**Background**

A specialist maker of welding equipment sells through dealers to shops that weld frames, trailers and racks. It needs a six-axis, floor-mounted arc welding robot arm, supplied with its torch, with enough reach for one arm to serve two tables. The control cabinet, welding supply and wire feeder already exist. Dealers install and service the arm.

**Goals**

- Reach 2008 mm from the swivel axis to the wrist centre.
- Carry 4 kg at the tool face, torch included, centred up to 150 mm ahead of the face and 60 mm off its axis. At the same time, carry a 20 kg wire feeder at the elbow.
- Turn the three main joints at 170°/s or more, and the three wrist joints at 370°/s or more.
- Return to a taught point within ±0.1 mm.
- Keep the tool face within 100 mm of the wrist's bend axis, so that the torch gets into corners.
- Keep the torch cable close to the arm, where it cannot snag on jigs. A dealer must be able to renew it without opening a gearbox.

**Constraints**

- 400 arms a year, at a works cost of about €14,000 each without cabinet, supply and feeder.
- No more than 325 kg with the torch, for the dealers' lifting gear.
- The cabinet feeds 200 V three-phase servo drives, for motors of 4650 W in total.
- The cell's floor plate has four M16 threads on a 340 mm square. Torch mounts fit six M4 screws on a 72 mm circle. The feeder takes two M10 screws 50 mm apart.
- Spatter, fume and dust, at 0 to 40 °C.
- Safety to ISO 10218-1. Every joint must hold when power fails. If control of the swivel is lost at full speed, a mechanical limit must stop it.

The designer's answer:

**What a stretched arm asks**

The worst static case is the arm held out level with torch and feeder on it. My estimate is 983 N m at the shoulder (J2) and 303 N m at the elbow (J3). At the wrist, 4 kg acts 90 + 150 mm ahead of the bend axis and 60 mm aside. That is 4 × 9.81 × 0.247 = 9.7 N m about J5, and 2.4 N m about J6. The swivel (J1) carries no gravity load, but it must start and stop an estimated 116 kg m².

**Dividing the reach**

The shoulder stands 185 mm ahead of the swivel axis and the lower arm is 720 mm long. The forearm is 1091 mm long, offset 165 mm above the elbow. In line they give 185 + 720 + √(1091² + 165²) = 2008 mm. The offset leaves room to lead the torch cable straight into the back of the forearm.

**Lifting without a balancer**

A spring balancer would relieve J2, but it adds a heavy part with two more pivots and its own service. I size the drive for the whole load instead, which serves the cost aim. The 1800 W motor gives 8.6 N m at 2000 rpm. Through a 141:1 cycloidal reducer, less about 18 % loss, that is 1000 N m. The margin over 983 is thin.

| Joint | Motor, W | Ratio | Rated / peak, N m | Speed, °/s |
|---|---|---|---|---|
| J1 | 1500 | 140 | 850 / 2450 | 195 |
| J2 | 1800 | 141 | 1000 / 2500 | 200 |
| J3 | 750 | 164 | 330 / 990 | 200 |
| J4 | 400 | 85 | 30 / 90 | 420 |
| J5 | 150 | 85 | 14 / 34 | 420 |
| J6 | 50 | 48 | 3.5 / 7.2 | 600 |

At peak torque throughout, J1 would reach full speed in 3.4 rad/s × 116 / 2450 = 0.16 s. All motors and reducers are bought as units with their bearings, because 400 arms a year do not pay for a gearbox line. The main bearings inside the reducers carry the links as far as the wrist; the tool flange turns on a crossed roller bearing of its own.

At the shoulder, the 2500 N m peak is 40 kN on the 126 mm screw circle. Six M14 screws at about 100 kN each, with friction of 0.15, hold 90 kN.

**Keeping the middle of each joint open**

A motor in line with J1 or J4 would block the cable's way. The J1 motor therefore stands beside the axis and drives a centre gear round a cable sleeve with a 60 mm bore. The J4 motor lies beside the forearm axis and drives a hollow strain-wave unit by belt. An acetal tube keeps the cables off its fast shaft.

The torch cable, 15 mm across, runs from the elbow through the forearm and the tool flange. A cable outside the forearm would be simpler to fit, but it would swing out with every roll of J4.

**A wrist held from one side**

A fork would support J5 at both ends but close round the cable. A single beam with a crossed roller bearing leaves the cable's way open on the other side.

A J6 motor behind the flange would fill the bore. It stands parallel to J6 instead, 78 mm away, and turns a ring gear. This puts the tool face 90 mm from J5.

The J6 mesh is set at assembly to 0.06 mm of backlash. At 0 °C the aluminium wrist shrinks more than the steel gears, but most of that play remains.

**Iron below, aluminium above**

Base, turret and lower arm are ductile iron. An aluminium lower arm of the same section would bend 2.4 times as far (169 against 70 GPa). From the elbow outward every kilogram counts against J2, so elbow housing, forearm tube, beam and wrist body are A356 aluminium.

The forearm tube is 118 mm across with 7 mm walls. As a round tube weakened by its hand holes, it sees only about 5 MPa from a 200 N m bend. Trebled by J3's peak torque, and again at the holes' corners, that is 45 MPa. Sand-cast A356 bears about 55 MPa in fatigue, so strength does not set the wall.

**Processes for 400 a year**

- **Castings** are sand-cast, since patterns and cores cost far less than dies at this volume. They need draft, rounded corners and milled seats that stand proud of the skin.
- **Flat covers, guards and brackets** are laser-cut, with at most one bend.
- **The junction, leg and pod covers** have deep hoods and wells that sheet cannot give, so they are moulded in flame-retardant PC-ABS.
- **The J6 gears** carry only 7200 / 48 = 150 N at the teeth. They are cut from 42CrMo4 bought hardened and tempered, which saves heat treatment and grinding. The faster J1 gears are case-hardened and ground on their seats.

**Stopping a runaway swivel**

At 195°/s the stretched arm holds ½ × 116 × 3.4² = 670 J. A rubber pad of useful size cannot absorb that. A 20 mm steel pin under the turret meets a lug on the base at about 171° either way, bends through roughly 36° if the motor no longer drives, and is then renewed. The lug is cast solid with the base and widens from 42 to 132 mm at its root.

J2 and J3 have rubber pads 12 mm thick, which catch an axis that is jogged or let down slowly. J5 has a urethane bumper on a steel core.

**Leads that twist, and one that must not**

The motor leads hang loose through the J1 sleeve, so that each twists by itself. Two conduits, 31 and 21 mm across, pass the shoulder and elbow outside the joints. The small J6 lead crosses J5 as a flat coil that winds and unwinds by three quarters of a turn, so it bends there without twisting. The torch cable is a torsion type, fixed at both ends, and a wearing part.

**Building and servicing it**

The turret is built with the J1 reducer and lowered on the base. J2, the lower arm and the elbow follow, then the main harness, the J4 unit and the forearm. The beam and wrist are built on the bench and bolted on as one; most of their covers and the torch follow. Grease goes into J1, J2 and J3 by weight, through nipples.

The J4 belt is seen and checked through a small hatch. One screw, reached through a hole in the neck's rubber cover, frees the torch neck. The turret takes four M10 eye bolts, good for about 170 kg each in a 45° sling, so two can carry the robot.

**Check against the brief**

The model that follows does not yet have the guards asked for under torch cable, nor the safe limits for J2 and J3 asked for under ISO 10218-1; both hold up its release.

- **Reach:** met, 2008 mm.
- **Payload and feeder:** to be tested. On the estimated loads J2 uses 98 % of its rated torque and J3 92 %. Both loads have to be worked out again from weighed parts, and J2's loss measured at 0 °C; if no margin is left, weight must come off the arm before release. J5 has 14 N m for 9.7 N m of payload, and the light wrist hangs close to its axis.
- **Speed:** met by motor speed and gearing, 195°/s at the slowest main joint (170 asked) and 420°/s at the slowest wrist joint (370 asked). Lifting the full load at that speed, at full stretch, is to be tested.
- **Repeatability:** to be tested. J6 backlash moves the contact tip by 0.06 / 48 × 112 = 0.14 mm if a point is approached from both sides. That is over 0.1 mm, so the controller must bring J6 to each point from one side, or the ring gear must be split and sprung.
- **Tool face:** met, 90 mm of the 100 allowed.
- **Torch cable:** not yet met. It runs inside the forearm, but lies open behind the elbow and, for about the last 300 mm before the wrist, beside the beam, where spatter or a jig can reach it. A loose sleeve of silicone-coated glass cloth, 19 mm across, takes the spatter along the whole cable and still passes the 21 mm grommet. Against jigs, both open lengths need light, removable guards. Their shape has to be worked out round the motor leads behind the elbow, and round the slack that the cable throws as J5 bends. The sleeve takes about 0.07 × 9.81 × 1.25 = 0.9 of J2's last 17 N m, and the guards' weight must come out of the other 16. The J6 motor's cover swings about 145 mm round J5, so roughly half the front length must stay unguarded; whether a jig can still catch it there is to be tested. It passes only through hollow units, so no gearbox is opened; renewal is to be tried on the first arm.
- **Mass:** met. I budgeted 280 kg with torch, and the parts add up to an estimated 292 kg, under the limit of 325.
- **Supply:** met, 4650 W at 200 V.
- **Floor, torch and feeder interfaces:** met, with four M16 holes on a 340 mm square, six M4 threads on a 72 mm circle and two M10 threads 50 mm apart.
- **Spatter, fume, dust and 0 to 40 °C:** to be tested.
- **Holding without power:** all six motors have brakes, of which J2's must hold 983 / 141 = 7 N m. Their torque isn't in the model yet and has to be checked with the maker; holding is to be tested.
- **Swivel stop:** not yet shown. A motor that still drives with 2450 N m takes 12.7 of the 36 kN at which the pin gives, and the pin then bends about 55°. Whether it survives that and still catches the lug has to be worked out, then tested at full speed.
- **ISO 10218-1:** not yet met, and the whole arm is still to be assessed. The J2 and J3 pads do not stop those axes at full speed, J4 and J6 have no stops, and the torch and beam can reach the turret within the joint ranges. These cases rest on the controller's limits. For J2 and J3 those must be safety-rated, or else limit switches on the arm must open the cabinet's stop circuit, either way early enough to stop the axis before its pads. These stand only 2° or less past the limits, and J2 must still reach 90° for the full reach, so they may have to move. How far each axis runs on while it stops has to be worked out first, and whether the existing cabinet has safety-rated limits has to be asked. The torch neck's clamp and flange and the shock sensor's aluminium body are at electrode voltage, and bare they could be touched. Two covers of silicone rubber, 2 to 3 mm thick, shut them off. Heat widens the neck's cover more than the steel jacket it sits on, so a stainless clip holds it there. The sensor's cover has no clip: it rests on the body's rear face while the torch points down, and whether it creeps back off the warm body in other poses is to be tested. The clamp's screw lies 10 mm down a 10 mm hole, too narrow for a finger. The rubber bears about 200 °C; whether the clamp stays below that in long welds is to be tested.
- **Cost:** not costed; the parts have to be priced against the €14,000 before release. Sand castings, bought drives, ready-hardened gear steel and the missing balancer serve it.

design.py (build123d, millimetres) builds the pieces and their assembly, and ends with product, the parts list, where each made piece names the folder of its shop programs. Its other words: bodies: what moves as one, the first standing still; joins: how the copies of a body hold; joints: a tree, each at 0 in the pose drawn; couples: gears, screws, belts and cables; order: each copy with the way it comes from, and how far; show: about six seconds of the product at work; stands: false if it is held, hung or bolted down; mounted: what a wall, door or bench holds; part_of: the larger machine; yearly: how many are made in a year; spec: the ratings, loads, sizes and flows of such a product; drives: what moves each axis; tools: tool points with their payload; harnesses: wires and cables with their ends, holds and runs, cut to length. Part 1 of 5:

FILE: design.py
"""Six-axis, long-reach arc welding robot with a hollow wrist: 4 kg payload, 2008 mm reach, 292 kg."""

import math
from dataclasses import dataclass, replace
from functools import cache

from build123d import *


# ---------------------------------------------------------------- axes and pose
SHOULDER_X, SHOULDER_Z = 185, 595
ARM_LENGTH = 720
ELBOW_OFFSET = 165
FOREARM_LENGTH = 1091
ARM_LEAN, FOREARM_RISE, WRIST_BEND = 28, 35, 100

# Each link has a frame on its joint, in which its castings and covers are drawn.
FLOOR = Location()
ARM = Pos(SHOULDER_X, 0, SHOULDER_Z) * Rot(0, -ARM_LEAN, 0)  # z runs from J2 to J3
ELBOW = ARM * Pos(0, 0, ARM_LENGTH) * Rot(0, ARM_LEAN - FOREARM_RISE, 0)  # on J3, x parallel to J4
FOREARM = ELBOW * Pos(0, 0, ELBOW_OFFSET)  # x is J4
WRIST = FOREARM * Pos(FOREARM_LENGTH, 0, 0) * Rot(0, WRIST_BEND, 0)  # y is J5, x is J6

WAY = {"+X": Vector(1, 0, 0), "-X": Vector(-1, 0, 0), "+Y": Vector(0, 1, 0), "-Y": Vector(0, -1, 0), "+Z": Vector(0, 0, 1), "-Z": Vector(0, 0, -1)}
CUT = Mode.SUBTRACT
MIDDLE = (0, 0)
PLAY = 0.06  # taken off the diameter of each spigot and journal
LEAD = 0.5  # lead-in chamfer of seats and spigots
EDGE_BREAK = 0.5  # chamfer on the cut edges that a hand meets, on pieces too large to tumble
SPOT_FACE = 1.5  # depth of a screw head's seat under the cast skin
SLIP = 0.02  # by which a hole that slides over a dowel is reamed larger
CORD, GLAND_DEPTH, GLAND_WIDTH = 1.5, 1.15, 2  # of the static O-rings: squeezed 23 %, the gland 77 % full
SEAL_PRESS = 0.3  # by which a shaft seal is larger than its seat
SLEEVE_FLANGE = 1  # of the steel sleeves on which screws tighten where they hold rubber

# Metric screws: pitch, clearance hole, ISO 4762 head, key, counterbore.
METRIC = {3: (0.5, 3.4, 5.5, 2.5, 6.5), 4: (0.7, 4.5, 7, 3, 8), 5: (0.8, 5.5, 8.5, 4, 10), 6: (1, 6.6, 10, 5, 11), 8: (1.25, 9, 13, 6, 15),
          10: (1.5, 11, 16, 8, 18), 12: (1.75, 13.5, 18, 10, 20), 14: (2, 15.5, 21, 12, 24), 16: (2, 18, 24, 14, 26)}


def point(axis, at, centre=MIDDLE):
    """The point at this height along an axis; centre gives the other two coordinates, in the order x, y, z."""
    both = list(centre)
    both.insert("XYZ".index(axis[-1]), at)
    return Vector(*both)


def polar(radius, angle, centre=MIDDLE):
    return centre[0] + radius * math.cos(math.radians(angle)), centre[1] + radius * math.sin(math.radians(angle))


def bolt_circle(d, count, first=0, centre=MIDDLE, spread=(0,)):
    """Evenly spaced places, or groups of places, on a circle."""
    return tuple(polar(d / 2, first + k * 360 / count + aside, centre) for k in range(count) for aside in spread)


def corners(width, height, centre=MIDDLE):
    return tuple((centre[0] + u * width / 2, centre[1] + v * height / 2) for u, v in ((1, 1), (-1, 1), (-1, -1), (1, -1)))


def opposite(way):
    return {"+": "-", "-": "+"}[way[0]] + way[1]


def facing(way, at, centre=MIDDLE, turn=0):
    """The place of a part whose own z points this way."""
    return Plane(point(way, at, centre), x_dir=WAY["+Y" if "X" in way else "+X"], z_dir=WAY[way]).location * Rot(0, 0, turn)


@dataclass(frozen=True)
class Seat:
    """A machined round seat: the way its mouth looks, where the mouth lies, diameter and depth. A fitted one is H7; an open one has its edge broken."""
    name: str
    way: str
    at: float
    centre: tuple
    d: float
    depth: float
    fitted: bool = True
    through: bool = False
    open: bool = False


@dataclass(frozen=True)
class Rim:
    """The outline of a machined face, whose edges are broken: the way the face looks, where it lies, and the y at which the open part begins."""
    name: str
    way: str
    at: float
    from_y: float = -math.inf

    def edges(self, part, fall=90):
        """Its edges at which the part falls away by this angle, each with the way that the face beyond looks."""
        up, faces = WAY[self.way], part.faces()
        flats = [face for face in faces.filter_by(GeomType.PLANE) if face.normal_at().dot(up) > 0.9999 and abs((face.center() - point(self.way, self.at)).dot(up)) < 0.001]
        for flat in flats:
            for edge in flat.outer_wire().edges():
                middle = edge @ 0.5
                out = next(face for face in faces if face != flat and edge in face.edges()).normal_at(middle)
                if abs(out.get_angle(up) - fall) < 5 and middle.Y > self.from_y and flat.is_inside(middle - (out - up * out.dot(up)) * EDGE_BREAK):
                    yield edge, out


@dataclass(frozen=True)
class Screws:
    """A set of like screws: the way their heads look, the face the heads bear on, their places, size, and the thickness they clamp."""
    name: str
    link: Location
    way: str
    at: float
    spots: tuple
    d: int
    length: float
    grip: float
    sink: float = 0
    kind: str = "ISO4762"
    on: Location = None  # a slanted face or a part in the link, if the places are given on that

    def heads(self):
        return [(self.on or FLOOR) * facing(self.way, self.at, spot) for spot in self.spots]

    def within(self, place):
        """The same screws in the frame of a part that stands at this place in the link."""
        return replace(self, on=place.inverse() * (self.on or FLOOR))

    @property
    def pitch(self):
        return METRIC[self.d][0]

    @property
    def core(self):
        return round(self.d - self.pitch + 0.01, 1)

    @property
    def thread_depth(self):
        return self.length - self.grip + 2 * self.pitch

    @property
    def drill_depth(self):
        return self.thread_depth + 2 * self.pitch


@dataclass(frozen=True)
class Pins:
    """A set of like reamed holes for pins: the way their mouths look, the face they lie in, their places, diameter and depth."""
    name: str
    link: Location
    way: str
    at: float
    spots: tuple
    d: float
    depth: float
    length: float = 0  # of the dowels that are pressed into them
    proud: float = 0  # how far these stand out
    on: Location = None

    def mouths(self):
        return [(self.on or FLOOR) * facing(self.way, self.at, spot) for spot in self.spots]

    def within(self, place):
        return replace(self, on=place.inverse() * (self.on or FLOOR))

    @property
    def mating(self):
        """The holes of the piece that slides over the dowels."""
        return replace(self, way=opposite(self.way), d=self.d + SLIP, depth=self.proud + 1)


@dataclass(frozen=True)
class Servo:
    """An AC servo motor with brake and absolute encoder: flange face on z = 0, shaft toward +z, sockets on +x."""
    watts: int
    square: float
    flange: float
    length: float
    cap: float
    pilot: float
    bolts: float
    bolt: int
    shaft: float
    shaft_length: float
    key: float
    grams: int
    rpm: tuple = (3000, 6000)  # rated and top speed


@dataclass(frozen=True)
class Cycloid:
    """A two-stage cycloidal reducer with its main bearings: output face on z = 0, motor side toward +z."""
    name: str
    ratio: float
    flange_d: float
    flange: tuple
    body_d: float
    carrier_d: float
    length: float
    bore: float
    cranks_d: float
    sun_d: float
    grams: int


@dataclass(frozen=True)
class StrainWave:
    """A sealed hollow strain wave unit with its crossed roller bearing: mounting face on z = 0, output toward +z."""
    name: str
    ratio: int
    flange_d: float
    flange: float
    output_d: float
    output: float
    boss_d: float
    boss: float
    shaft_d: float
    shaft: float
    bore: float
    grams: int


# ---------------------------------------------------------------- bought drives
# Flanges, pilots, shafts and masses are those of their catalogue sizes
# The two large motors have a high-speed winding of 0.57 N m/A, whose back EMF is 162 V at 4700 turns a minute.
J1_MOTOR = Servo(1500, 130, 12, 165, 50, 110, 145, 8, 24, 55, 8, 8800, (2000, 5000))
J2_MOTOR = Servo(1800, 130, 12, 208, 58, 110, 145, 8, 24, 55, 8, 11200, (2000, 5000))
J3_MOTOR = Servo(750, 80, 8, 142, 26, 70, 90, 6, 19, 35, 6, 3400)
J4_MOTOR = Servo(400, 60, 7, 116, 24, 50, 70, 4, 14, 30, 5, 1700)
J5_MOTOR = Servo(150, 40, 5, 92, 20, 30, 46, 3, 8, 25, 3, 670)
WRIST_MOTOR = Servo(50, 40, 5, 68, 20, 30, 46, 3, 8, 25, 3, 450)  # rides on the wrist and drives J6
J1_REDUCER = Cycloid("RV-100C hollow", 36.75, 250, (36, 60), 210, 170, 72, 73, 136, 100, 19500)
J2_REDUCER = Cycloid("RV-100N", 141, 204, (24, 42), 174, 150, 78, 46, 84, 28, 11700)
J3_REDUCER = Cycloid("RV-42N", 164.07, 159, (23, 38), 134, 110, 66, 36, 60, 22, 6300)  # geared to lift the payload and the feeder together
J4_REDUCER = StrainWave("size 40", 50, 170, 17, 144, 41, 100, 12, 59, 38, 46, 4600)
J5_REDUCER = StrainWave("size 17", 50, 80, 8, 62, 24, 50, 10, 25, 32.5, 19, 660)
J6_RATIO = 30
J1_MODULE, J1_WHEEL_TEETH, J1_PINION_TEETH = 2, 99, 26
J6_MODULE, J6_WHEEL_TEETH, J6_PINION_TEETH = 1, 96, 60
# With the gear cover off, the ring gear is turned to its tightest spot, and a set screw pushes the loose J6 gearhead into mesh, within the play of its seat,
# until 0.06 of backlash is left there at 20 C, which is 0.04 at 0 C; then the gearhead's screws are tightened.
J6_MESH_SET, J6_MESH_PLAY = 0.05, 0.4
J4_PITCH, J4_BIG_TEETH, J4_SMALL_TEETH = 5, 50, 30
J5_PITCH, J5_BIG_TEETH, J5_SMALL_TEETH = 3, 40, 24

# ---------------------------------------------------------------- base
FOOT, FOOT_T, FOOT_RELIEF, FOOT_RELIEF_DEPTH, ANCHOR_SQUARE = 400, 25, 180, 4, 340
BASE_TOP, DECK_UNDER, DECK_TOP, J1_OUTPUT_Z = 247, 165, 194, 190
DRUM = [(0, 0), (189, 0), (188, FOOT_T - 3), (181, FOOT_T + 4, 8), (177.5, 212, 10), (171, 226, 10), (170.5, BASE_TOP), (0, BASE_TOP)]
BASE_WELL = [(0, DECK_TOP), (96, DECK_TOP), (98, 187, 3), (150, 187, 8), (152, BASE_TOP + 10), (0, BASE_TOP + 10)]
BASE_ROOM = [(0, -30), (164, -30), (160, 169, 12), (88, 169, 2), (86, DECK_UNDER), (0, DECK_UNDER)]
NECK_X, NECK_WIDTH, NECK_TOP = -185, 210, 225
WINDOW, WINDOW_Z = (150, 96), 98
CLAMP_RIB_X, CLAMP_RIB_Z = -118, 96
BOX_REAR, BOX_Z, BOX_HEIGHT, BOX_WALL, BOX_DRAFT = -268, 127, 196, 7, 1
BOX_PLATE_T = 4
EARTH_AT, EARTH_RIB = (NECK_X - 32, 104), (16, 92)  # the rib inside the wall gives the earth screw its thread: its width, and its distance from the middle
NAMEPLATE = (70, 54, 1)
J1_DRAIN_ANGLE, J1_DRAIN_Z, J1_DRAIN_R = 78, 176, 74
# One side of the J1 stop lug, whose flank sweeps round the pin into a wide buttress; its rounded top edge keeps the blow low on the pin
STOP_LUG_REAR, STOP_LUG_HALF, STOP_LUG_CROWN = -204, 21, 8
STOP_LUG = [(-135, 66), (-168, 66, 10), (-180, STOP_LUG_HALF, 12), (STOP_LUG_REAR, STOP_LUG_HALF, 10)]

# ---------------------------------------------------------------- turret
TURRET_Z, TURRET_DECK, J1_MOTOR_Z = 250, 346, 350
TURRET_DISC = [(0, TURRET_Z), (140, TURRET_Z), (141, TURRET_Z + 1), (180, TURRET_Z + 1, 2), (180.5, 269, 1.5), (196, 270, 4), (196, 291, 4), (184, 293, 2), (182, TURRET_DECK, 24), (0, TURRET_DECK)]
J1_MOTOR_AT = (0, J1_MODULE * (J1_WHEEL_TEETH + J1_PINION_TEETH) / 2)
J2_AT = (SHOULDER_X, SHOULDER_Z)
SHOULDER_D, SHOULDER_NEAR, SHOULDER_FAR = 250, -70, 0
# Sections of the shoulder: z, rear x, rear and front end of the near face, front x, where the front face begins, far y.
SHOULDER = [(280, -46, 15, 118, 180, -34, 50), (345, -46, 15, 152, 206, -30, 48), (405, -44, 18, 198, 232, -34, 44),
            (465, -14, 26, 240, 258, -44, 30), (525, 54, 76, 266, 281, -48, 8), (585, 110, 130, 282, 296, -48, -6)]
SHOULDER_WALL = 13
J2_PAD, J2_PAD_RUN_OUT = (J2_MOTOR.square + 6, J2_MOTOR.square + 6, 14, J2_AT), 552  # below this height the motor's pad runs into the shoulder
GEAR_ROOM_D, GEAR_ROOM_TOP, PINION_ROOM_D, PINION_ROOM_FLOOR = 207, 312, 72, 276
LIGHTENING = (133, 166, 326)  # ring pocket under the disc: radii and ceiling
# The lifting bosses are spot-faced for eye bolts DIN 580 M10, two of which carry the robot; a scallop in the turret's wall lets each ring turn.
LIFT_BOSSES, LIFT_BOSS_D, LIFT_BOSS_TOP, LIFT_SEAT_Z = bolt_circle(372, 4, 45), 30, 327, 324
EYE_ROOM = [(0, 0), (19, 0, 3), (25, 9, 6), (26, 30), (0, 30)]
PORT_AT, PORT_BOSS_D, PORT_Y = (82, 392), 108, -80
JUNCTION_AT, JUNCTION_D, JUNCTION_Y, JUNCTION_END, JUNCTION_WALL, JUNCTION_BOLTS = (162, 458), 126, 52, 146, 3, 92
STOP_RAIL = Pos(266, -43, 480) * Rot(0, 112.5, 0)  # z stands out of the shoulder's front edge
STOP_PIN_AT, STOP_PIN_D, STOP_PIN_Z, STOP_BOSS_D, STOP_BOSS_Z = (193, 0), 20, (229, 308), 46, (268, 318)
J2_REAR_STOP, REAR_LEDGE = 102, (60, 46, 36)

# ---------------------------------------------------------------- lower arm
J3_AT = (0, ARM_LENGTH)
ARM_HUB_R, ARM_HEAD_R = 88, 80
ARM_OUTLINE = [(0, 0, ARM_HUB_R), (445, 250, -400), (345, 540, -300), (*J3_AT, ARM_HEAD_R), (301, 500, 400), (190, 170, 300)]
ARM_NEAR, ARM_PARTING, ARM_FAR, ARM_HEAD_Y, ARM_DRAFT = -165, -116, -82, -122, 2
J2_OUTPUT_Y = SHOULDER_NEAR - J2_REDUCER.flange[1]
CHANNEL_X, CHANNEL_WIDTH, CHANNEL_FLOOR = -32, 96, -96
ARM_POCKETS = [(135, 222), (252, 380), (404, 528), (558, 622)]
ARM_DRAINS, DRAIN_D = [(CHANNEL_X + x, low + 20) for low, _ in ARM_POCKETS for x in (-26, 26)], 8.5
STOP_PEG, STOP_PEG_END = [(-20.5, 164, 3), (3, 188, 3), (3, 210, 6), (-44, 210, 6), (-44, 164, 6)], -34
GUARD_Z, GUARD_T = (186, 590), 4

# ---------------------------------------------------------------- elbow
ELBOW_NEAR, ELBOW_FAR, J3_MOTOR_Y = -40, 60, 38
J3_MOTOR_WALL = 21  # keeps the motor's screw holes blind over the cored grease room
J3_OUTPUT_Y = ELBOW_NEAR - J3_REDUCER.flange[1]
ELBOW_CHEEK = [(0, 0, 90), (176, 112, 25), (102, 122, 25)]
ELBOW_REAR, ELBOW_FRONT, ELBOW_SIDE, ELBOW_TOP, ELBOW_WALL, ELBOW_COVER_T = 70, 204, -160, 262, 11, 6
ELBOW_BOX = [(ELBOW_REAR, 126, 16), (130, 84, 16), (182, 84, 16), (ELBOW_FRONT, 102, 16), (ELBOW_FRONT, 240, 16), (190, ELBOW_TOP, 16), (106, ELBOW_TOP, 16), (ELBOW_REAR, 196, 16)]
J4_AT, J4_X, J4_BOSS_D = (0, ELBOW_OFFSET), 209, 176
J4_BELT_SPAN, J4_BELT_ANGLE = 139.1, -37
J4_MOTOR_AT = polar(J4_BELT_SPAN, J4_BELT_ANGLE, J4_AT)
BULGE_R, BULGE_REAR, BULGE_FRONT = 46, 147, 232
BELT_ROOM, BELT_WINDOW, BELT_HATCH = (BULGE_REAR + 12, 186), 50, (78, 42, 2)
CHEEK_RECESS, CHEEK_RECESS_DEPTH = [(98, 72, 7), (108, 14, 7), (156, 72, 7)], 4
FEEDER_AT, FEEDER_SPAN, FEEDER_PAD = (150, -28), 50, 26

# ---------------------------------------------------------------- forearm
ROLL_FLANGE_X = J4_X + J4_REDUCER.output
TUBE_REAR, TUBE_FRONT = 264, 645
TUBE_WIDTH, TUBE_CHAMFER, TUBE_WALL = 118, 29, 7
REAR_FLANGE, REAR_FLANGE_T, REAR_FLANGE_R, REAR_BOLTS = 152, 18, 18, 122
FRONT_FLANGE, FRONT_FLANGE_T, FRONT_BOLTS = 130, 18, 108
TUBE_SPIGOT_D, TUBE_SPIGOT = 90, 4
TUBE_COVER_X, TUBE_COVER_Y, TUBE_COVER = 458, -57, (290, 54, 2)
HAND_HOLES, HAND_HOLE = bolt_circle(132, 2, centre=(TUBE_COVER_X, 0)), (104, 32, 12)
J5_AT = (FOREARM_LENGTH, 0)
BEAM_OUTLINE = [(682, 86, 15), (682, 31, 15), (790, -8, -24), (838, 12, 22), (*J5_AT, 50), (902, 112, -42), (842, 82, 22)]
BEAM_SIDE, BEAM_FLOOR, BEAM_INNER, J5_Y, BEAM_RIM = -132, -98, -88, -80, 11
BEAM_FLANGE, BEAM_FLANGE_FRONT = 140, 690
BEAM_COVER_T, BEAM_SEAM = 5, 814
# Sections of the beam's root: x, y from and to, z from and to, corner radius.
BEAM_CHEEK = [(650, -66, 56, -36, 64, 22), (692, -102, 50, -32, 80, 20), (740, -108, -4, -29, 84, 16), (792, -110, -80, -24, 80, 11)]
BEAM_CHIN = [(680, -40, 42, -68, 0, 14), (725, -50, 6, -48, 0, 13), (772, -84, -56, -24, 2, 10)]
BEAM_HOOD = [(668, -96, 36, 24, 66, 12), (715, -104, 36, 32, 90, 14), (765, -104, 34, 34, 93, 14), (815, -104, 24, 34, 90, 14),
             (870, -104, -30, 20, 69, 12), (930, -108, -74, 2, 58, 9), (990, -112, -90, -12, 50, 6)]
J5_MOTOR_AT, BEAM_DRAIN = (774.5, 53), (838, 10)
# A sill shuts the J5 motor's bay off from the torch cable; the black spatter guard closes the hand hole in it.
SILL_Z, BAY_FLOOR, BAY_REAR, BAY_FAR = 25, 31, 690, 18
SILL = [(692, -92), (818, -92), (818, 4, 12), (794, 29, 12), (692, 29)]
SPATTER_GUARD, SPATTER_GUARD_T = [(724, 27, 4), (794, -80, 4), (816, -80, 4), (816, 3, 10), (793, 27, 10)], 1.5
SILL_HOLE = [(743, 17, 5), (800, -70, 5), (800, 17, 14)]
CHEEK_POCKET = [(BAY_REAR, -87, 10), (774, -87, 5), (740, -32, 8), (BAY_REAR, -32, 8)]
# Sections of the harness duct from the cable guide to the bay, as for the root
BEAM_DUCT = [(650, -16, 16, 23, 40, 7), (664, -16, 16, 23, 40, 7), (702, -28, 8, 33, 60, 7)]
ZERO_BLOCK_AT, ZERO_BLOCK, ZERO_BLOCK_TOP = (FOREARM_LENGTH, -95.5), (42, 14), 57

# ---------------------------------------------------------------- wrist and torch
LEG_OUTLINE = [(0, 0, 46), (49, -30.5, 8), (49, 30.5, 8)]
LEG_OUTER, LEG_WEB, LEG_INNER = -78, -48, -42
SHELF_X, GEAR_COVER_X, GEAR_COVER_T, TOOL_X = 24, 59, 6, 90
SHELF_R, POD_R, POD_ANGLE = 61, 40, -65.8
POD_AT = polar(J6_MODULE * (J6_WHEEL_TEETH + J6_PINION_TEETH) / 2 - J6_MESH_SET, POD_ANGLE)
SHELF_OUTLINE = [(0, 0, SHELF_R), (*POD_AT, POD_R)]
TOOL_FLANGE_D, WRIST_BORE = 106, 40
NECK_D, NECK_BORE, NECK_START, NECK_STRAIGHT, NECK_RADIUS, NECK_ANGLE, NECK_END = 20, 10, 277, 43, 100, 45, 50
NECK_RING, SPINDLE_D, STEM_FLANGE = (21, 4), 39, (278, 286)
STEM_START, STEM_GLAND_X, STEM_O_RING, SLIT_X, SLIT = 248, 252, 17.5, 259, 1.5
# The bent jacket goes over the bent conductor from the tip's end, short leg first: that takes 1.5 of radial room, and it has 1.85 over the sleeving
CONDUCTOR_D, SLEEVING, JACKET_BORE, RING_SPIGOT = 14, 0.35, 18.4, 5
JACKET_START, JACKET_END = STEM_FLANGE[1] + NECK_RING[1], NECK_END - NECK_RING[1]
NOZZLE_D, NOZZLE_LENGTH = 23, 68
NECK_TIP = Pos(NECK_START + NECK_STRAIGHT, 0, -NECK_RADIUS) * Rot(0, NECK_ANGLE, 0) * Pos(NECK_END, 0, NECK_RADIUS) * Rot(0, 90, 0)

# ---------------------------------------------------------------- where the units stand in their links
J1_REDUCER_PLACE = facing("+Z", J1_OUTPUT_Z)
J1_WHEEL_PLACE = facing("+Z", 282, turn=-90)
J1_MOTOR_PLACE = facing("-Z", J1_MOTOR_Z, J1_MOTOR_AT, -90)
J2_BOLT_GROUPS = 98  # angle of the first group of screws on the arm's hub
J2_REDUCER_PLACE = facing("+Y", J2_OUTPUT_Y, J2_AT)
J2_CARRIER_PLACE = facing("+Y", J2_OUTPUT_Y, turn=-J2_BOLT_GROUPS)
J2_MOTOR_PLACE = facing("-Y", SHOULDER_FAR, J2_AT, 90)
J3_REDUCER_PLACE = facing("+Y", J3_OUTPUT_Y)
J3_CARRIER_PLACE = facing("+Y", J3_OUTPUT_Y, J3_AT)
J3_MOTOR_PLACE = facing("-Y", J3_MOTOR_Y, turn=90)
J4_PLATE, J4_PLATE_T, J4_SLIDE, J4_BELT_X, J4_BELT_WIDTH = (92, 68, 18), 6, 4, 167.5, 9
J4_REDUCER_PLACE = facing("+X", J4_X, J4_AT)
J4_MOTOR_PLACE = facing("+X", BULGE_REAR - J4_PLATE_T, J4_MOTOR_AT, J4_BELT_ANGLE + 90)
J4_BIG_PLACE, J4_SMALL_PLACE = facing("+X", J4_BELT_X, J4_AT), facing("-X", J4_BELT_X, J4_MOTOR_AT, -J4_BELT_ANGLE - 90)
BELT_HATCH_PLACE = facing("+X", sum(BELT_ROOM) / 2, J4_MOTOR_AT, 47) * facing("+X", BULGE_R + 4, (14, 0))  # on the belt case's upper flank
J5_PLATE, J5_PLATE_T, J5_SLIDE, J5_PLATE_Y, J5_BELT_Y, J5_BELT_WIDTH = (90, 44, 6), 4, 5, BEAM_FLOOR - 1, -111, 6
J5_REDUCER_PLACE = facing("+Y", J5_Y, J5_AT)
J5_OUTPUT_PLACE = facing("+Y", J5_Y)
J5_MOTOR_PLACE = facing("-Y", J5_PLATE_Y, J5_MOTOR_AT, 180)
J5_BIG_PLACE, J5_SMALL_PLACE = facing("+Y", J5_BELT_Y, J5_AT), facing("-Y", J5_BELT_Y, J5_MOTOR_AT, 180)
GEARHEAD_T, GEARHEAD_NOSE_D, GEARHEAD_NOSE, GEARHEAD_SHAFT_D, GEARHEAD_KEY = 12, 34, 21, 10, 3
GEARHEAD_PLACE = facing("+X", SHELF_X, POD_AT, -90)
J6_MOTOR_PLACE = GEARHEAD_PLACE * Pos(0, 0, -GEARHEAD_T)
POD_RIM = facing("+X", 0, POD_AT, POD_ANGLE)  # x points away from J6
J6_BEARING, J6_BEARING_X, J6_GEAR_X, J6_GEAR_WIDTH = (60, 90, 13), 31, 49.5, 8  # crossed roller ring CRBH6013
J6_RETAINER_X = J6_BEARING_X + J6_BEARING[2]
J6_FLOOR_X = J6_RETAINER_X - 0.1  # the outer ring stands proud, so that the retainer clamps it
J6_SHAFT_X = (46.5, 52.5)
HUB_END_X, FLANGE_PILOT_X = 49, 53.5
ON_J6 = facing("+X", 0)  # round pieces on J6 have the wrist's x as their z
TORCH_PLATE_T, TORCH_ARM_Z, TORCH_ARM_T, TORCH_ARM_WIDTH, TORCH_ARM_ROOT = 12, -44, 10, 30, 56
INSULATOR, INSULATOR_WIDTH, SENSOR_PAD_Z = (132, 210), 44, -30

THICK_CONDUIT, THIN_CONDUIT, BASE_BUNDLE, WRIST_BUNDLE, J6_BUNDLE = 31, 21, 21, 7, 5
SHOULDER_BUNDLE, ELBOW_BUNDLE, TORCH_CABLE, FEEDER_PLUG_D, CLAMP_BASE = 13, 13, 15, 26, 2
MOTOR_LEAD_AT, GROMMET_HOLE, JUNCTION_HOLE, CENTRE_BEARING = (50, ELBOW_OFFSET), 30, 44, (80, 100, 10)
# Bore, wall and hole of each bought grommet.
GROMMETS = {"Junction grommet": (SHOULDER_BUNDLE, JUNCTION_WALL, JUNCTION_HOLE), "Torch cable grommet": (TORCH_CABLE + 6, ELBOW_WALL, GROMMET_HOLE),
            "Motor lead grommet": (ELBOW_BUNDLE, ELBOW_WALL, GROMMET_HOLE)}
CABLE_GUIDE_PLACE = facing("+X", TUBE_FRONT + TUBE_SPIGOT)
BOOT_PLACE = Pos(100, -68, 105) * Rot(0, 215, 0)  # on the elbow's slanted underside
BOX_SIDE = Pos(NECK_X, -NECK_WIDTH / 2, 0) * Rot(0, 0, -BOX_DRAFT)  # on the drafted near wall of the connector box
BOX_TOP = Pos(NECK_X, 0, BOX_Z + BOX_HEIGHT / 2) * Rot(0, -BOX_DRAFT, 0)
GAS_INLET_AT, SPARE_INLET_AT, BLANK_AT, SPARE_ENTRY = (-62, 96), (-62, 62), (-44, -62), 25
# The power socket is of size 16B and the encoder socket of 10B, so that neither takes the other's plug: their places, and the spans of their screws.
SOCKETS, SOCKET_SPANS, USER_SOCKET_AT = ((-12, 64), (-12, 116)), ((103, 32), (83, 32)), (72, 90)
BOARD, BOARD_AT, BOARD_HOLES, BOARD_SPACER = (150, 52, 1.6), (0, 176), (140, 42), 10
HOLDER_AT, HOLDER_HOLE = (-30, 10), (23.24, -6)  # Keystone 2460 holder for an AA cell
BOARD_PLACE = facing("+X", BOX_REAR + BOARD_SPACER, BOARD_AT)
PORT_HEIGHT, PORT_THICK, PORT_THIN = 30, (14, 0), (-21, 0)
BRACKET_T, BRACKET_Y, BRACKET_FOOT = 6, -26, -74
CABLE_BLOCK_PLACE = Pos(-180, 0, 150) * Rot(0, FOREARM_RISE, 0)
# The gas valve is flanged over the gas inlet on the block's far side; its hose fitting and its socket look toward the elbow
VALVE_FLANGE, VALVE_D, VALVE_HEIGHT, VALVE_REACH, VALVE_INLET, VALVE_SOCKET = (26, 48, 8), 26, 56, 24, 17, 41
VALVE_PLACE, VALVE_PORTS = CABLE_BLOCK_PLACE * facing("+Y", -BRACKET_Y, (0, 20)), Rot(0, 0, -FOREARM_RISE)
POD_TOP, POD_HALF, POD_REAR, POD_LUG_T, POD_PITS, COVER_WALL = -91, 24.5, 43, 3, (31, 50), 2
LINK_X, LINK_WIDTH, LINK_T, LINK_Z, LEG_COVER_FLANGE, LEG_COVER_HEIGHT = 14, 12, 1.5, -58, 2.5, 15
POD_RIB = (22, 1)
SHUT_OFF = 3  # draft of the hoods' ends, where the mould's halves shut on each other round the pipe's way
POD_LEDGE, POD_LEDGE_T = (-2, POD_AT[0] + POD_HALF + 1, POD_AT[1] - POD_REAR - 1, POD_AT[1], 7), 7  # shuts the pod where it overhangs the shelf
# From leg cover to pod the J6 lead runs in a spatter-resistant plastic pipe. Each cover squeezes a grommet round one end of it
PIPE_D, PIPE_WALL, PIPE_RADIUS, PIPE_LEGS, PIPE_END, PIPE_SLANT = 8, 1, 24, (67.5, 40.5), 6, 22
PIPE_GROMMET_R, PIPE_GROMMET_T, PIPE_SQUEEZE, LEG_HOOD = 6, 6, 0.2, 9
PIPE_PLACE = Pos(SHELF_X - PIPE_GROMMET_R, LEG_INNER + PIPE_GROMMET_R, -99) * Rot(0, -PIPE_SLANT, 0)  # where its legs cross; they run along z and y
# The grommets' places: z runs into the cover, and x stands out of the wrist body.
LEG_GLAND, POD_GLAND = PIPE_PLACE * facing("+Z", PIPE_LEGS[0], turn=90), Pos(PIPE_PLACE.position) * facing("+Y", PIPE_LEGS[1], turn=180)
BUMPER_AT, BUMPER_Y, BUMPER, STOP_PAD = (FOREARM_LENGTH - 72, 0), BEAM_INNER + 2, (24, 22), (40, 22, 12)
BUMPER_CORE = (18, 19)  # the urethane is bonded on a steel core, which the screw clamps to a milled seat, and which the wrist's leg cannot pass
BUMPER_PLACE = facing("+Y", BUMPER_Y, BUMPER_AT)
# J3 is stopped half a degree and one degree past its limits: a horn under the elbow meets the pad on the arm's front, and the elbow's rear wall the pad on its back
J3_STOPS, ARM_PAD_AT, BACK_PAD_AT = (-85.5, 151), (65, 546), (ELBOW_REAR - STOP_PAD[2], 160)
ELBOW_FOLDED, ELBOW_THROWN_BACK = (Pos(0, 0, ARM_LENGTH) * Rot(0, -angle, 0) for angle in J3_STOPS)  # the elbow's frame in the arm's
ARM_PAD_PLACE = Pos(point("Y", ARM_PARTING, ARM_PAD_AT)) * Rot(0, 0, -ARM_DRAFT) * facing("+X", 0, (-21, 0))
BACK_PAD_PLACE = ELBOW_THROWN_BACK * Pos(point("Y", ARM_PARTING, BACK_PAD_AT)) * Rot(0, 0, ARM_DRAFT) * facing("+X", 0, (14, 0), 90)
HORN_PLACE = ELBOW_FOLDED.inverse() * ARM_PAD_PLACE * facing("-Z", STOP_PAD[2])
# Width of the face, height, and how far the foot spreads on each side.
PAD_PLINTH, BACK_LEDGE, STOP_HORN = (28, 26, 20, 20), (46, 70, 36, 6), (26, 56, 40, 13)
REAR_PAD_PLACE = Pos(SHOULDER_X, 0, SHOULDER_Z) * Rot(0, -J2_REAR_STOP, 0) * facing("+X", STOP_PEG[-1][0] - STOP_PAD[2], (-44, 192))

BASE_CLAMP = facing("-Z", CLAMP_RIB_Z, (CLAMP_RIB_X, 0), 90)
CHANNEL_CLAMP = facing("-Y", ARM_HEAD_Y, (CHANNEL_X, 237))
GUARD_CLAMPS = [facing("-Y", ARM_NEAR - GUARD_T, (x, z)) for x, z in ((-52, 230), (-38, 524))]
ELBOW_CLAMP = facing("-Y", ELBOW_SIDE - ELBOW_COVER_T, (100, 172), -FOREARM_RISE)
FEEDER_PLUG_PLACE = ELBOW_CLAMP * facing("+Y", 0, (0, CLAMP_BASE + FEEDER_PLUG_D / 2), 200)
ROLL_CLAMP = facing("+X", ELBOW_REAR + ELBOW_WALL, (-82, 166), 90)
LEAD_CLAMP = Pos(88, -10, 229) * Rot(0, 90 + math.degrees(math.atan2(36, 66)), 0) * Pos(0, 0, ELBOW_WALL)  # inside the elbow's slanted back
# The J6 lead passes under the J5 belt, so that the belt lifts off with the lead in place.
# It then rises to a tray over the belt, and crosses J5 as a flat coil that winds on the drum of the lead tube: it bends there, and nowhere twists
TRAY_Y, TRAY_T, TRAY_REAR, TRAY_POST, TRAY_GAP = -118, 2, 975, (1032, 15), 1.5
DRUM_D, DRUM_WALL, DRUM_ENDS = 36, 2.5, (-73.5, -61)
DRUM_FLOOR, DRUM_WINDOW, DRUM_WINDOW_ANGLE, TIE_ANGLE, TIE_HOLE_D = DRUM_ENDS[1] - DRUM_WALL, 20, 115, 170, 3.5
TIE_HOLE = Rot(0, 0, TIE_ANGLE) * facing("+X", DRUM_D / 2, (0, DRUM_FLOOR - 2))
LEAD_PILOT_D, LEAD_THREAD, LEAD_NUT = 16, (15, 1), (19, 4)  # M15 x 1, for a thin lock nut
LEAD_TUBE_PLACE = facing("+Y", J5_Y + J5_REDUCER.output)
BEAM_CLAMPS = [facing("-Y", at, spot, turn) for at, spot, turn in ((BEAM_FLOOR, (841, 74), 55), (BEAM_FLOOR, (900, 33), 70), (TRAY_Y - TRAY_T, (985, 18), 70))]


def clamp_span(bundle):
    return bundle + (18 if bundle > 10 else 11)


def clamp_screws(name, link, place, bundle, length):
    return Screws(name, link, "+Z", CLAMP_BASE, bolt_circle(clamp_span(bundle), 2), 4 if bundle > 10 else 3, length, CLAMP_BASE, on=place)


def motor_screws(name, link, motor, place, length, more=0):
    return Screws(name, link, "-Z", -motor.flange, bolt_circle(motor.bolts, 4, 45), motor.bolt, length, motor.flange + more, on=place)


def spot_face(screw, d):
    """The cut seat of a screw's head on a casting, from just outside the skin."""
    depth = SPOT_FACE + 1
    return Seat(f"seat of the {screw.name.lower()}", screw.way, screw.at + depth * sum(WAY[screw.way]), screw.spots[0], d, depth, False)


def motor_seats(axis, motor, way, at, centre, depth):
    """A motor's pilot bore, and at its mouth the gland for the O-ring that keeps the grease in."""
    floor = at - GLAND_DEPTH * sum(WAY[way])
    return [Seat(f"{axis} motor gland", way, at, centre, motor.pilot + 2 * GLAND_WIDTH, GLAND_DEPTH, False),
            Seat(f"{axis} motor pilot", way, floor, centre, motor.pilot, depth - GLAND_DEPTH, through=axis != "J1")]


# ---------------------------------------------------------------- machined seats
# The reducers' carrier faces, the J6 gearhead, the grease plugs and the covers of elbow, forearm, beam, leg, pod and gear room are bedded in liquid gasket (neutral alkoxy silicone), which has no thickness here
BASE_SEATS = [Seat("J1 carrier seat", "+Z", DECK_TOP, MIDDLE, J1_REDUCER.carrier_d, DECK_TOP - J1_OUTPUT_Z),
              Seat("sleeve bore", "-Z", DECK_UNDER, MIDDLE, 72, J1_OUTPUT_Z - DECK_UNDER, through=True)]
TURRET_SEATS = [Seat("J1 case seat", "-Z", TURRET_Z, MIDDLE, J1_REDUCER.body_d, 10),
                Seat("gear room", "-Z", TURRET_Z + 10, MIDDLE, GEAR_ROOM_D, GEAR_ROOM_TOP - TURRET_Z - 10, False),
                Seat("seat of bearing 6816", "-Z", GEAR_ROOM_TOP, MIDDLE, CENTRE_BEARING[1] + 0.02, CENTRE_BEARING[2]),  # H7: the outer ring slides in
                Seat("seal seat", "-Z", GEAR_ROOM_TOP + 10, MIDDLE, 90, 11),
                Seat("grommet bore", "-Z", GEAR_ROOM_TOP + 21, MIDDLE, 56, 23, False, True),
                *motor_seats("J1", J1_MOTOR, "+Z", J1_MOTOR_Z, J1_MOTOR_AT, 7),
                Seat("J2 case seat", "-Y", SHOULDER_NEAR, J2_AT, J2_REDUCER.body_d, 44),
                *motor_seats("J2", J2_MOTOR, "+Y", SHOULDER_FAR, J2_AT, 26)]
LIFT_SEATS = [Seat("eye bolt seat", "+Z", LIFT_BOSS_TOP, spot, LIFT_BOSS_D + 2, LIFT_BOSS_TOP - LIFT_SEAT_Z, False) for spot in LIFT_BOSSES]
STOP_PIN_SEAT = Seat("stop pin seat", "-Z", STOP_BOSS_Z[0], STOP_PIN_AT, STOP_PIN_D, STOP_PIN_Z[1] - STOP_BOSS_Z[0])
ARM_SEATS = [Seat("J2 carrier seat", "+Y", J2_OUTPUT_Y + 4, MIDDLE, J2_REDUCER.carrier_d, 4),
             Seat("J3 carrier seat", "+Y", J3_OUTPUT_Y + 4, J3_AT, J3_REDUCER.carrier_d, 4),
             Seat("hub recess", "-Y", ARM_NEAR, MIDDLE, 56, 2, False, open=True)]
ELBOW_SEATS = [Seat("J3 case seat", "-Y", ELBOW_NEAR, MIDDLE, J3_REDUCER.body_d, 30),
               Seat("J3 motor recess", "+Y", ELBOW_FAR, MIDDLE, 112, ELBOW_FAR - J3_MOTOR_Y, False),
               *motor_seats("J3", J3_MOTOR, "+Y", J3_MOTOR_Y, MIDDLE, J3_MOTOR_WALL),
               Seat("J4 unit seat", "+X", J4_X, J4_AT, J4_REDUCER.boss_d, 23, through=True),
               Seat("torch cable hole", "-X", ELBOW_REAR, J4_AT, GROMMET_HOLE, ELBOW_WALL, False, True),
               Seat("motor lead hole", "-X", ELBOW_REAR, MOTOR_LEAD_AT, GROMMET_HOLE, ELBOW_WALL, False, True)]
TUBE_SEATS = [Seat("roll flange seat", "-X", TUBE_REAR, MIDDLE, 108, 4)]
BEAM_SEATS = [Seat("tube seat", "-X", TUBE_FRONT, MIDDLE, TUBE_SPIGOT_D, 16),
              Seat("J5 unit seat", "+Y", J5_Y, J5_AT, J5_REDUCER.boss_d, J5_Y - BEAM_FLOOR, through=True)]
WRIST_SEATS = [Seat("skirt", "-Y", LEG_OUTER, MIDDLE, J5_REDUCER.flange_d + 3, 11, False),
               Seat("J5 output seat", "-Y", LEG_OUTER + 11, MIDDLE, J5_REDUCER.output_d, 11),
               Seat("lead hole", "-Y", J5_Y + J5_REDUCER.output, MIDDLE, LEAD_PILOT_D, 8, through=True),
               Seat("gear room", "+X", GEAR_COVER_X, MIDDLE, 106, GEAR_COVER_X - J6_FLOOR_X, False),
               Seat("pinion room", "+X", GEAR_COVER_X, POD_AT, 64, 13, False),
               Seat("J6 bearing seat", "+X", J6_FLOOR_X, MIDDLE, J6_BEARING[1], J6_FLOOR_X - J6_BEARING_X),
               Seat("hub relief", "+X", J6_BEARING_X, MIDDLE, 80, 4, False),
               Seat("cable bore", "+X", J6_BEARING_X - 4, MIDDLE, 50, 3, False, True),
               Seat("gearhead seat", "-X", SHELF_X, POD_AT, GEARHEAD_NOSE_D + J6_MESH_PLAY, GEARHEAD_NOSE + 1, through=True)]
ROLL_FLANGE_SEATS = [Seat("J4 output seat", "-X", ROLL_FLANGE_X - 3, MIDDLE, J4_REDUCER.output_d, 3),
                     Seat("guide tube seat", "-X", ROLL_FLANGE_X, MIDDLE, 56, 3),
                     Seat("cable bore", "-X", ROLL_FLANGE_X + 3, MIDDLE, 44, 13.5, False, True)]

# ---------------------------------------------------------------- broken edges
BASE_RIMS = [Rim("feet", "-Z", 0), Rim("reliefs", "-Z", FOOT_RELIEF_DEPTH)]
J1_PAD_RIM, J2_PAD_RIM = Rim("J1 motor pad", "+Z", J1_MOTOR_Z, from_y=J1_MOTOR_AT[1] - J1_MOTOR.square / 4), Rim("J2 motor pad", "+Y", SHOULDER_FAR)
ARM_RIMS = [Rim("hub and rails", "-Y", ARM_NEAR), Rim("J3 boss", "+Y", ARM_SEATS[1].at)]
ELBOW_RIMS = [Rim("reducer flange", "-Y", ELBOW_NEAR), Rim("J4 boss", "+X", J4_X)]
BEAM_FLANGE_RIM = Rim("flange", "-X", TUBE_FRONT)
GUARD_RIM, TUBE_COVER_RIM, BELT_COVER_RIM = (Rim("outer face", "-Y", at) for at in (ARM_NEAR - GUARD_T, TUBE_COVER_Y - TUBE_COVER[2], BEAM_SIDE - BEAM_COVER_T))

# ---------------------------------------------------------------- screws
# Socket screws are of class 12.9 and button screws of 10.9; those that clamp metal or laminate, and the set screws too, go in with medium threadlocker.
# Those through the three moulded covers go in dry, with a nylon locking patch (DIN 267-28), and are seated with 0.15 N m (M3) or 0.5 N m (M5) over its drag.
BUTTON = "ISO7380"
ANCHORS = Screws("Anchor bolt", FLOOR, "+Z", FOOT_T, corners(ANCHOR_SQUARE, ANCHOR_SQUARE), 16, FOOT_T, FOOT_T)  # M16 x 50, ended at the face of the cell's floor plate
J1_CARRIER_SCREWS = Screws("J1 carrier screw", FLOOR, "-Z", DECK_UNDER, bolt_circle(142, 3, spread=(-24, 0, 24)), 12, 40, J1_OUTPUT_Z - DECK_UNDER)
J1_CASE_SCREWS = Screws("J1 case screw", FLOOR, "-Z", TURRET_Z - 24, bolt_circle(233, 12, 15), 10, 40, 24)
SLEEVE_SCREWS = Screws("Sleeve screw", FLOOR, "-Z", DECK_UNDER - 6, bolt_circle(88, 4, 45), 5, 16, 6)
J1_WHEEL_SCREWS = Screws("Centre gear screw", FLOOR, "+Z", 16, bolt_circle(99, 6), 5, 20, 13, on=J1_WHEEL_PLACE)
J1_MOTOR_SCREWS = motor_screws("J1 motor screw", FLOOR, J1_MOTOR, J1_MOTOR_PLACE, 25)
J1_PINION_SCREW = Screws("J1 pinion screw", FLOOR, "+Z", J1_MOTOR.shaft_length + 3.5, (MIDDLE,), 8, 16, 3.5, on=J1_MOTOR_PLACE)
BOX_SCREWS = Screws("Box screw", FLOOR, "-X", NECK_X - 8, ((-87, 70), (87, 70), (-70, 186), (70, 186)), 6, 20, 8)
PLATE_SCREWS = Screws("Plate screw", FLOOR, "-X", BOX_REAR - BOX_PLATE_T, corners(NECK_WIDTH - 22, BOX_HEIGHT - 22, (0, BOX_Z)), 5, 12, BOX_PLATE_T)
SOCKET_SCREWS = Screws("Socket screw", FLOOR, "-X", BOX_REAR - BOX_PLATE_T - 4, (*corners(*SOCKET_SPANS[0], SOCKETS[0]), *corners(*SOCKET_SPANS[1], SOCKETS[1]), *corners(28, 28, USER_SOCKET_AT)), 4, 8, 4)
BOARD_SCREWS = Screws("Board screw", FLOOR, "+Z", BOARD[2], corners(*BOARD_HOLES), 3, 6, BOARD[2], on=BOARD_PLACE)
SPACER_STUDS = Screws("Board spacer", FLOOR, "+Z", -BOARD_SPACER, corners(*BOARD_HOLES), 3, BOX_PLATE_T, 0, on=BOARD_PLACE)
BLANK_SCREWS = Screws("Blanking plate screw", FLOOR, "+Z", 2, bolt_circle(44, 2, centre=BLANK_AT), 5, 8, 2, kind=BUTTON, on=BOX_TOP)
EARTH_SCREW = Screws("Earth screw", FLOOR, "-Y", -103, (EARTH_AT,), 6, 10, 0)  # takes the cell's 5.5 mm2 earth lead
EARTH_SEAT = spot_face(EARTH_SCREW, 16)  # wide enough for the lead's ring lug, and masked from the paint
BONDING_SCREW = Screws("Bonding screw", FLOOR, "-X", BOX_SCREWS.at - 1, ((60, 168),), 5, 8, 1)
SIDE_FITTINGS = Screws("Side fitting", FLOOR, "-Y", 0, (GAS_INLET_AT, SPARE_INLET_AT), 16, 8, 0, on=BOX_SIDE)
BASE_ZERO_SCREW = Screws("Base zero screw", FLOOR, "-Y", -175, ((0, 226),), 6, 10, 0)
BASE_ZERO_FLAT = (-12, 12, 219, 237)  # milled across the boss for the screw's head: x and z, from and to
J1_STOP_SCREW = Screws("J1 stop screw", FLOOR, "+X", STOP_PIN_AT[0] + STOP_BOSS_D / 2, ((0, 292),), 8, 12, 0)  # set screw that holds the stop pin
TURRET_ZERO_SCREW = Screws("Turret zero screw", FLOOR, "-Y", -196, ((0, 281),), 8, 12, 0)
J2_CASE_SCREWS = Screws("J2 case screw", FLOOR, "-Y", SHOULDER_NEAR - 18, bolt_circle(190, 16, 11.25, J2_AT), 8, 35, 18)
J2_CARRIER_SCREWS = Screws("J2 carrier screw", ARM, "-Y", ARM_NEAR, bolt_circle(126, 3, J2_BOLT_GROUPS, spread=(-21, 21)), 14, 70, J2_OUTPUT_Y - ARM_NEAR)
J2_DOWEL_SCREWS = Screws("J2 clocking screw", ARM, "-Y", ARM_NEAR, (polar(63, J2_BOLT_GROUPS + 120), polar(40, J2_BOLT_GROUPS + 120)), 10, 65, J2_OUTPUT_Y - ARM_NEAR)
HUB_PLUGS = Screws("Hub plug screw", ARM, "-Y", ARM_NEAR, (polar(72, 24), polar(72, 52)), 6, 10, 0)

HEAD_PLUGS = Screws("Head plug screw", ARM, "-Y", ARM_HEAD_Y, tuple(polar(63, 46 - 24 * k, J3_AT) for k in range(5)), 4, 8, 0)
HEAD_PLUG_SEATS = [Seat("plug seat", "-Y", ARM_HEAD_Y - 12, spot, 10, 12, False) for spot in HEAD_PLUGS.spots[3:]]  # where the head's face rises to the rail
J2_MOTOR_SCREWS = motor_screws("J2 motor screw", FLOOR, J2_MOTOR, J2_MOTOR_PLACE, 25)
J2_INPUT_SCREW = Screws("J2 input screw", FLOOR, "+Z", J2_MOTOR.shaft_length + 37.5, (MIDDLE,), 8, 50, 37.5, 20, on=J2_MOTOR_PLACE)
PORT_SCREWS = Screws("Port screw", FLOOR, "-Y", PORT_Y - 8, bolt_circle(70, 2, 90, PORT_AT, (-22, 22)), 5, 16, 8, PORT_HEIGHT)
JUNCTION_SCREWS = Screws("Junction screw", FLOOR, "+Y", JUNCTION_Y + JUNCTION_WALL, bolt_circle(JUNCTION_BOLTS, 4, 45, JUNCTION_AT), 5, 12, JUNCTION_WALL)
PAD_SCREW = Screws("", FLOOR, "+Z", 3, (MIDDLE,), 5, 12, 3, STOP_PAD[2] - 3, kind=BUTTON)
STOP_PAD_SCREWS = replace(PAD_SCREW, name="Stop pad screw", spots=bolt_circle(84, 2), on=STOP_RAIL * Pos(0, 0, 4))
REAR_PAD_SCREW = replace(PAD_SCREW, name="Rear pad screw", on=REAR_PAD_PLACE)
ARM_PAD_SCREW = replace(PAD_SCREW, name="Arm pad screw", link=ARM, on=ARM_PAD_PLACE)
BACK_PAD_SCREW = replace(PAD_SCREW, name="Back pad screw", link=ARM, on=BACK_PAD_PLACE)
PAD_SCREWS = (STOP_PAD_SCREWS, ARM_PAD_SCREW, REAR_PAD_SCREW, BACK_PAD_SCREW)
LIFT_EYES = Screws("Eye bolt", FLOOR, "+Z", LIFT_SEAT_Z, LIFT_BOSSES, 10, 17, 0)
# Grease goes in on the motor's side of each cycloidal reducer, and comes out beyond its carrier.
# J1 takes 1100 g, which covers its spur gears, J2 460 g and J3 330 g; a tenth of each room stays air, for the grease to swell into
J1_NIPPLE = Screws("J1 grease nipple", FLOOR, "+Z", TURRET_DECK, ((-76, 56),), 10, 8, 0)
J1_VENT = Screws("J1 grease outlet", FLOOR, "+X", 178, ((0, J1_DRAIN_Z),), 12, 12, 0, on=Rot(0, 0, J1_DRAIN_ANGLE))
J2_NIPPLE = Screws("J2 grease nipple", FLOOR, "+Z", SHOULDER_Z + SHOULDER_D / 2, ((SHOULDER_X, -32),), 10, 8, 0)
J2_VENT = Screws("J2 grease outlet", ARM, "-X", 0.5 - ARM_HUB_R, ((-128, 26),), 10, 10, 0, on=Rot(0, -8, 0))
J3_NIPPLE = Screws("J3 grease nipple", ELBOW, "-X", -ELBOW_CHEEK[0][2], ((6, 0),), 10, 8, 0)
J3_DRAIN = Screws("J3 grease drain", ELBOW, "-Z", -ELBOW_CHEEK[0][2], ((0, 6),), 10, 10, 0)
J3_VENT = Screws("J3 grease outlet", ARM, "-X", 0.5 - ARM_HEAD_R, ((-106, ARM_LENGTH),), 10, 10, 0)
J1_GREASE_HOLE = Seat("grease hole", "+Z", J1_OUTPUT_Z, polar(J1_DRAIN_R, J1_DRAIN_ANGLE), 12, J1_OUTPUT_Z - J1_DRAIN_Z + 4, False)
ARM_GREASE_HOLES = [Seat("J2 grease hole", "+Y", J2_OUTPUT_Y, polar(52, J2_BOLT_GROUPS + 60), 10, 21, False),
                    Seat("J3 grease hole", "+Y", J3_OUTPUT_Y, polar(37, 180, J3_AT), 10, 33, False)]  # each under a planet gear
GUARD_SCREWS = Screws("Guard screw", ARM, "-Y", ARM_NEAR - GUARD_T, ((26, 204), (-90, 204), (26, 392), (-88, 392), (26, 574), (-84, 548)), 5, 12, GUARD_T, kind=BUTTON)
J3_CASE_SCREWS = Screws("J3 case screw", ELBOW, "-Y", ELBOW_NEAR - 15, bolt_circle(147, 16, 11.25), 6, 30, 15)
J3_CARRIER_SCREWS = Screws("J3 carrier screw", ARM, "-Y", ARM_HEAD_Y + 11, bolt_circle(88, 3, 0, J3_AT, (-18, 18)), 10, 45, J3_OUTPUT_Y - ARM_HEAD_Y - 11, 22)
J3_MOTOR_SCREWS = motor_screws("J3 motor screw", ELBOW, J3_MOTOR, J3_MOTOR_PLACE, 20)
J3_INPUT_SCREW = Screws("J3 input screw", ELBOW, "+Z", J3_MOTOR.shaft_length + 60, (MIDDLE,), 6, 70, 60, 20, on=J3_MOTOR_PLACE)
ELBOW_COVER_SCREWS = Screws("Elbow cover screw", ELBOW, "-Y", ELBOW_SIDE - ELBOW_COVER_T, ((198.5, 196), (198.5, 130), (150, 256.5), (150, 89.5), (75.5, 150)), 5, 16, ELBOW_COVER_T)
BOOT_SCREWS = Screws("Boot screw", ELBOW, "+Z", 5, corners(48, 76, (0, -14)), 4, 12, 5, 40, on=BOOT_PLACE)
BRACKET_SCREWS = Screws("Bracket screw", ELBOW, "-X", ELBOW_REAR - BRACKET_T, ((-62, 146), (-62, 180)), 6, 16, BRACKET_T)
FEEDER_HOLES = Screws("Wire feeder screw", ELBOW, "+Z", ELBOW_TOP, bolt_circle(FEEDER_SPAN, 2, 90, FEEDER_AT), 10, 15, 0)
BLOCK_SCREWS = Screws("Cable block screw", ELBOW, "-Y", BRACKET_Y - BRACKET_T, ((0, -16), (0, 16)), 6, 20, BRACKET_T, on=CABLE_BLOCK_PLACE)
VALVE_SCREWS = Screws("Gas valve screw", ELBOW, "+Z", VALVE_FLANGE[2], bolt_circle(38, 2, 90), 4, 20, VALVE_FLANGE[2], on=VALVE_PLACE)
J4_UNIT_SCREWS = Screws("J4 unit screw", ELBOW, "+X", J4_X + J4_REDUCER.flange, bolt_circle(158, 12, 15, J4_AT), 6, 30, J4_REDUCER.flange)
J4_MOTOR_SCREWS = motor_screws("J4 motor screw", ELBOW, J4_MOTOR, J4_MOTOR_PLACE, 12)
J4_PLATE_SCREWS = Screws("J4 plate screw", ELBOW, "-Z", 0, corners(76, 22), 5, 14, J4_PLATE_T, on=J4_MOTOR_PLACE)
J4_PULLEY_SCREWS = Screws("J4 pulley screw", ELBOW, "-X", J4_BELT_X - 6, bolt_circle(52, 6, 0, J4_AT), 3, 16, J4_X - J4_REDUCER.shaft - J4_BELT_X + 6)
BELT_HATCH_SCREWS = Screws("Belt hatch screw", ELBOW, "+Z", BELT_HATCH[2], bolt_circle(64, 2), 4, 10, BELT_HATCH[2], kind=BUTTON, on=BELT_HATCH_PLACE)
ROLL_SCREWS = Screws("Roll flange screw", FOREARM, "+X", TUBE_REAR + 2.5, bolt_circle(78, 8), 8, 25, TUBE_REAR + 2.5 - ROLL_FLANGE_X)
TUBE_SCREWS = Screws("Tube screw", FOREARM, "+X", TUBE_REAR + REAR_FLANGE_T, corners(REAR_BOLTS, REAR_BOLTS), 10, 35, REAR_FLANGE_T)
TUBE_COVER_SCREWS = Screws("Tube cover screw", FOREARM, "-Y", TUBE_COVER_Y - TUBE_COVER[2], tuple((TUBE_COVER_X + x, z) for x in (-132, 0, 132) for z in (-20, 20)), 4, 8, TUBE_COVER[2], kind=BUTTON)
BEAM_LOWER_SCREWS = Screws("Beam lower screw", FOREARM, "+X", BEAM_FLANGE_FRONT, corners(FRONT_BOLTS, FRONT_BOLTS)[2:], 8, 60, BEAM_FLANGE_FRONT - TUBE_FRONT)
BEAM_UPPER_SCREWS = Screws("Beam upper screw", FOREARM, "-X", TUBE_FRONT - FRONT_FLANGE_T, corners(FRONT_BOLTS, FRONT_BOLTS)[:2], 8, 35, FRONT_FLANGE_T)
J5_UNIT_SCREWS = Screws("J5 unit screw", FOREARM, "+Y", J5_Y + J5_REDUCER.flange, bolt_circle(72, 8, 22.5, J5_AT), 3, 16, J5_REDUCER.flange)
J5_MOTOR_SCREWS = motor_screws("J5 motor screw", FOREARM, J5_MOTOR, J5_MOTOR_PLACE, 8)
J5_PLATE_SCREWS = Screws("J5 plate screw", FOREARM, "+Z", J5_PLATE_T, ((33, -12), (33, 12), (-33, 0)), 4, 10, J5_PLATE_T, on=J5_MOTOR_PLACE)
BAY_COVER_SCREWS = Screws("Bay cover screw", FOREARM, "-Y", BEAM_SIDE - BEAM_COVER_T, ((676, 24.5), (676, 92.5), (802, 19), (802, 97.5)), 4, 12, BEAM_COVER_T)
BELT_COVER_SCREWS = Screws("Belt cover screw", FOREARM, "-Y", BEAM_SIDE - BEAM_COVER_T, ((826, 1), (842, 98.5), (902, 64), (995, 54.5), (1045, 49.5), (947, -22), (1018, -33),
                                                                                  (1070, -41.5), polar(44.5, 16, J5_AT), polar(44.5, -50, J5_AT)), 4, 12, BEAM_COVER_T)
SPATTER_SCREWS = Screws("Spatter guard screw", FOREARM, "-Z", SILL_Z - SPATTER_GUARD_T, ((738, 22.5), (788, 22.5), (810, -4), (810, -72)), 3, 6, SPATTER_GUARD_T, kind=BUTTON)
BUMPER_SCREW = Screws("Bumper screw", FOREARM, "+Y", BUMPER_Y + 12, (BUMPER_AT,), 5, 20, 12, 12)
J5_OUTPUT_SCREWS = Screws("J5 output screw", WRIST, "+Y", LEG_WEB, bolt_circle(46, 6, 30), 3, 14, 8)
LEG_COVER_SCREWS = Screws("Leg cover screw", WRIST, "+Y", LEG_INNER + LEG_COVER_FLANGE, (polar(40, 180), polar(40, 125), polar(40, -125), (LINK_X, 37)), 3, 8, LEG_COVER_FLANGE, kind=BUTTON)
LINK_SCREW = Screws("Link screw", WRIST, "+Y", LEG_INNER + LEG_COVER_FLANGE + LINK_T, ((LINK_X, -37),), 3, 10, LEG_COVER_FLANGE + LINK_T, kind=BUTTON)
LINK_POD_SCREW = Screws("Link pod screw", WRIST, "+Z", LINK_Z + LINK_T, ((LINK_X, -1.5),), 3, 8, LINK_T + POD_LUG_T, kind=BUTTON)
GEARHEAD_SCREWS = motor_screws("J6 motor screw", WRIST, WRIST_MOTOR, J6_MOTOR_PLACE, 25, GEARHEAD_T)
MESH_SCREW = Screws("J6 mesh screw", WRIST, "+X", POD_R, ((0, 36),), 6, 20, 0, on=POD_RIM)
J6_GREASE_PLUG = Screws("J6 grease plug", WRIST, "+X", POD_R, ((0, 52),), 6, 6, 0, on=POD_RIM)
LEG_PLUG = Screws("Leg plug screw", WRIST, "+Z", LEG_OUTLINE[0][2], ((20, -60),), 5, 8, 0, on=Rot(0, 8.5, 0))
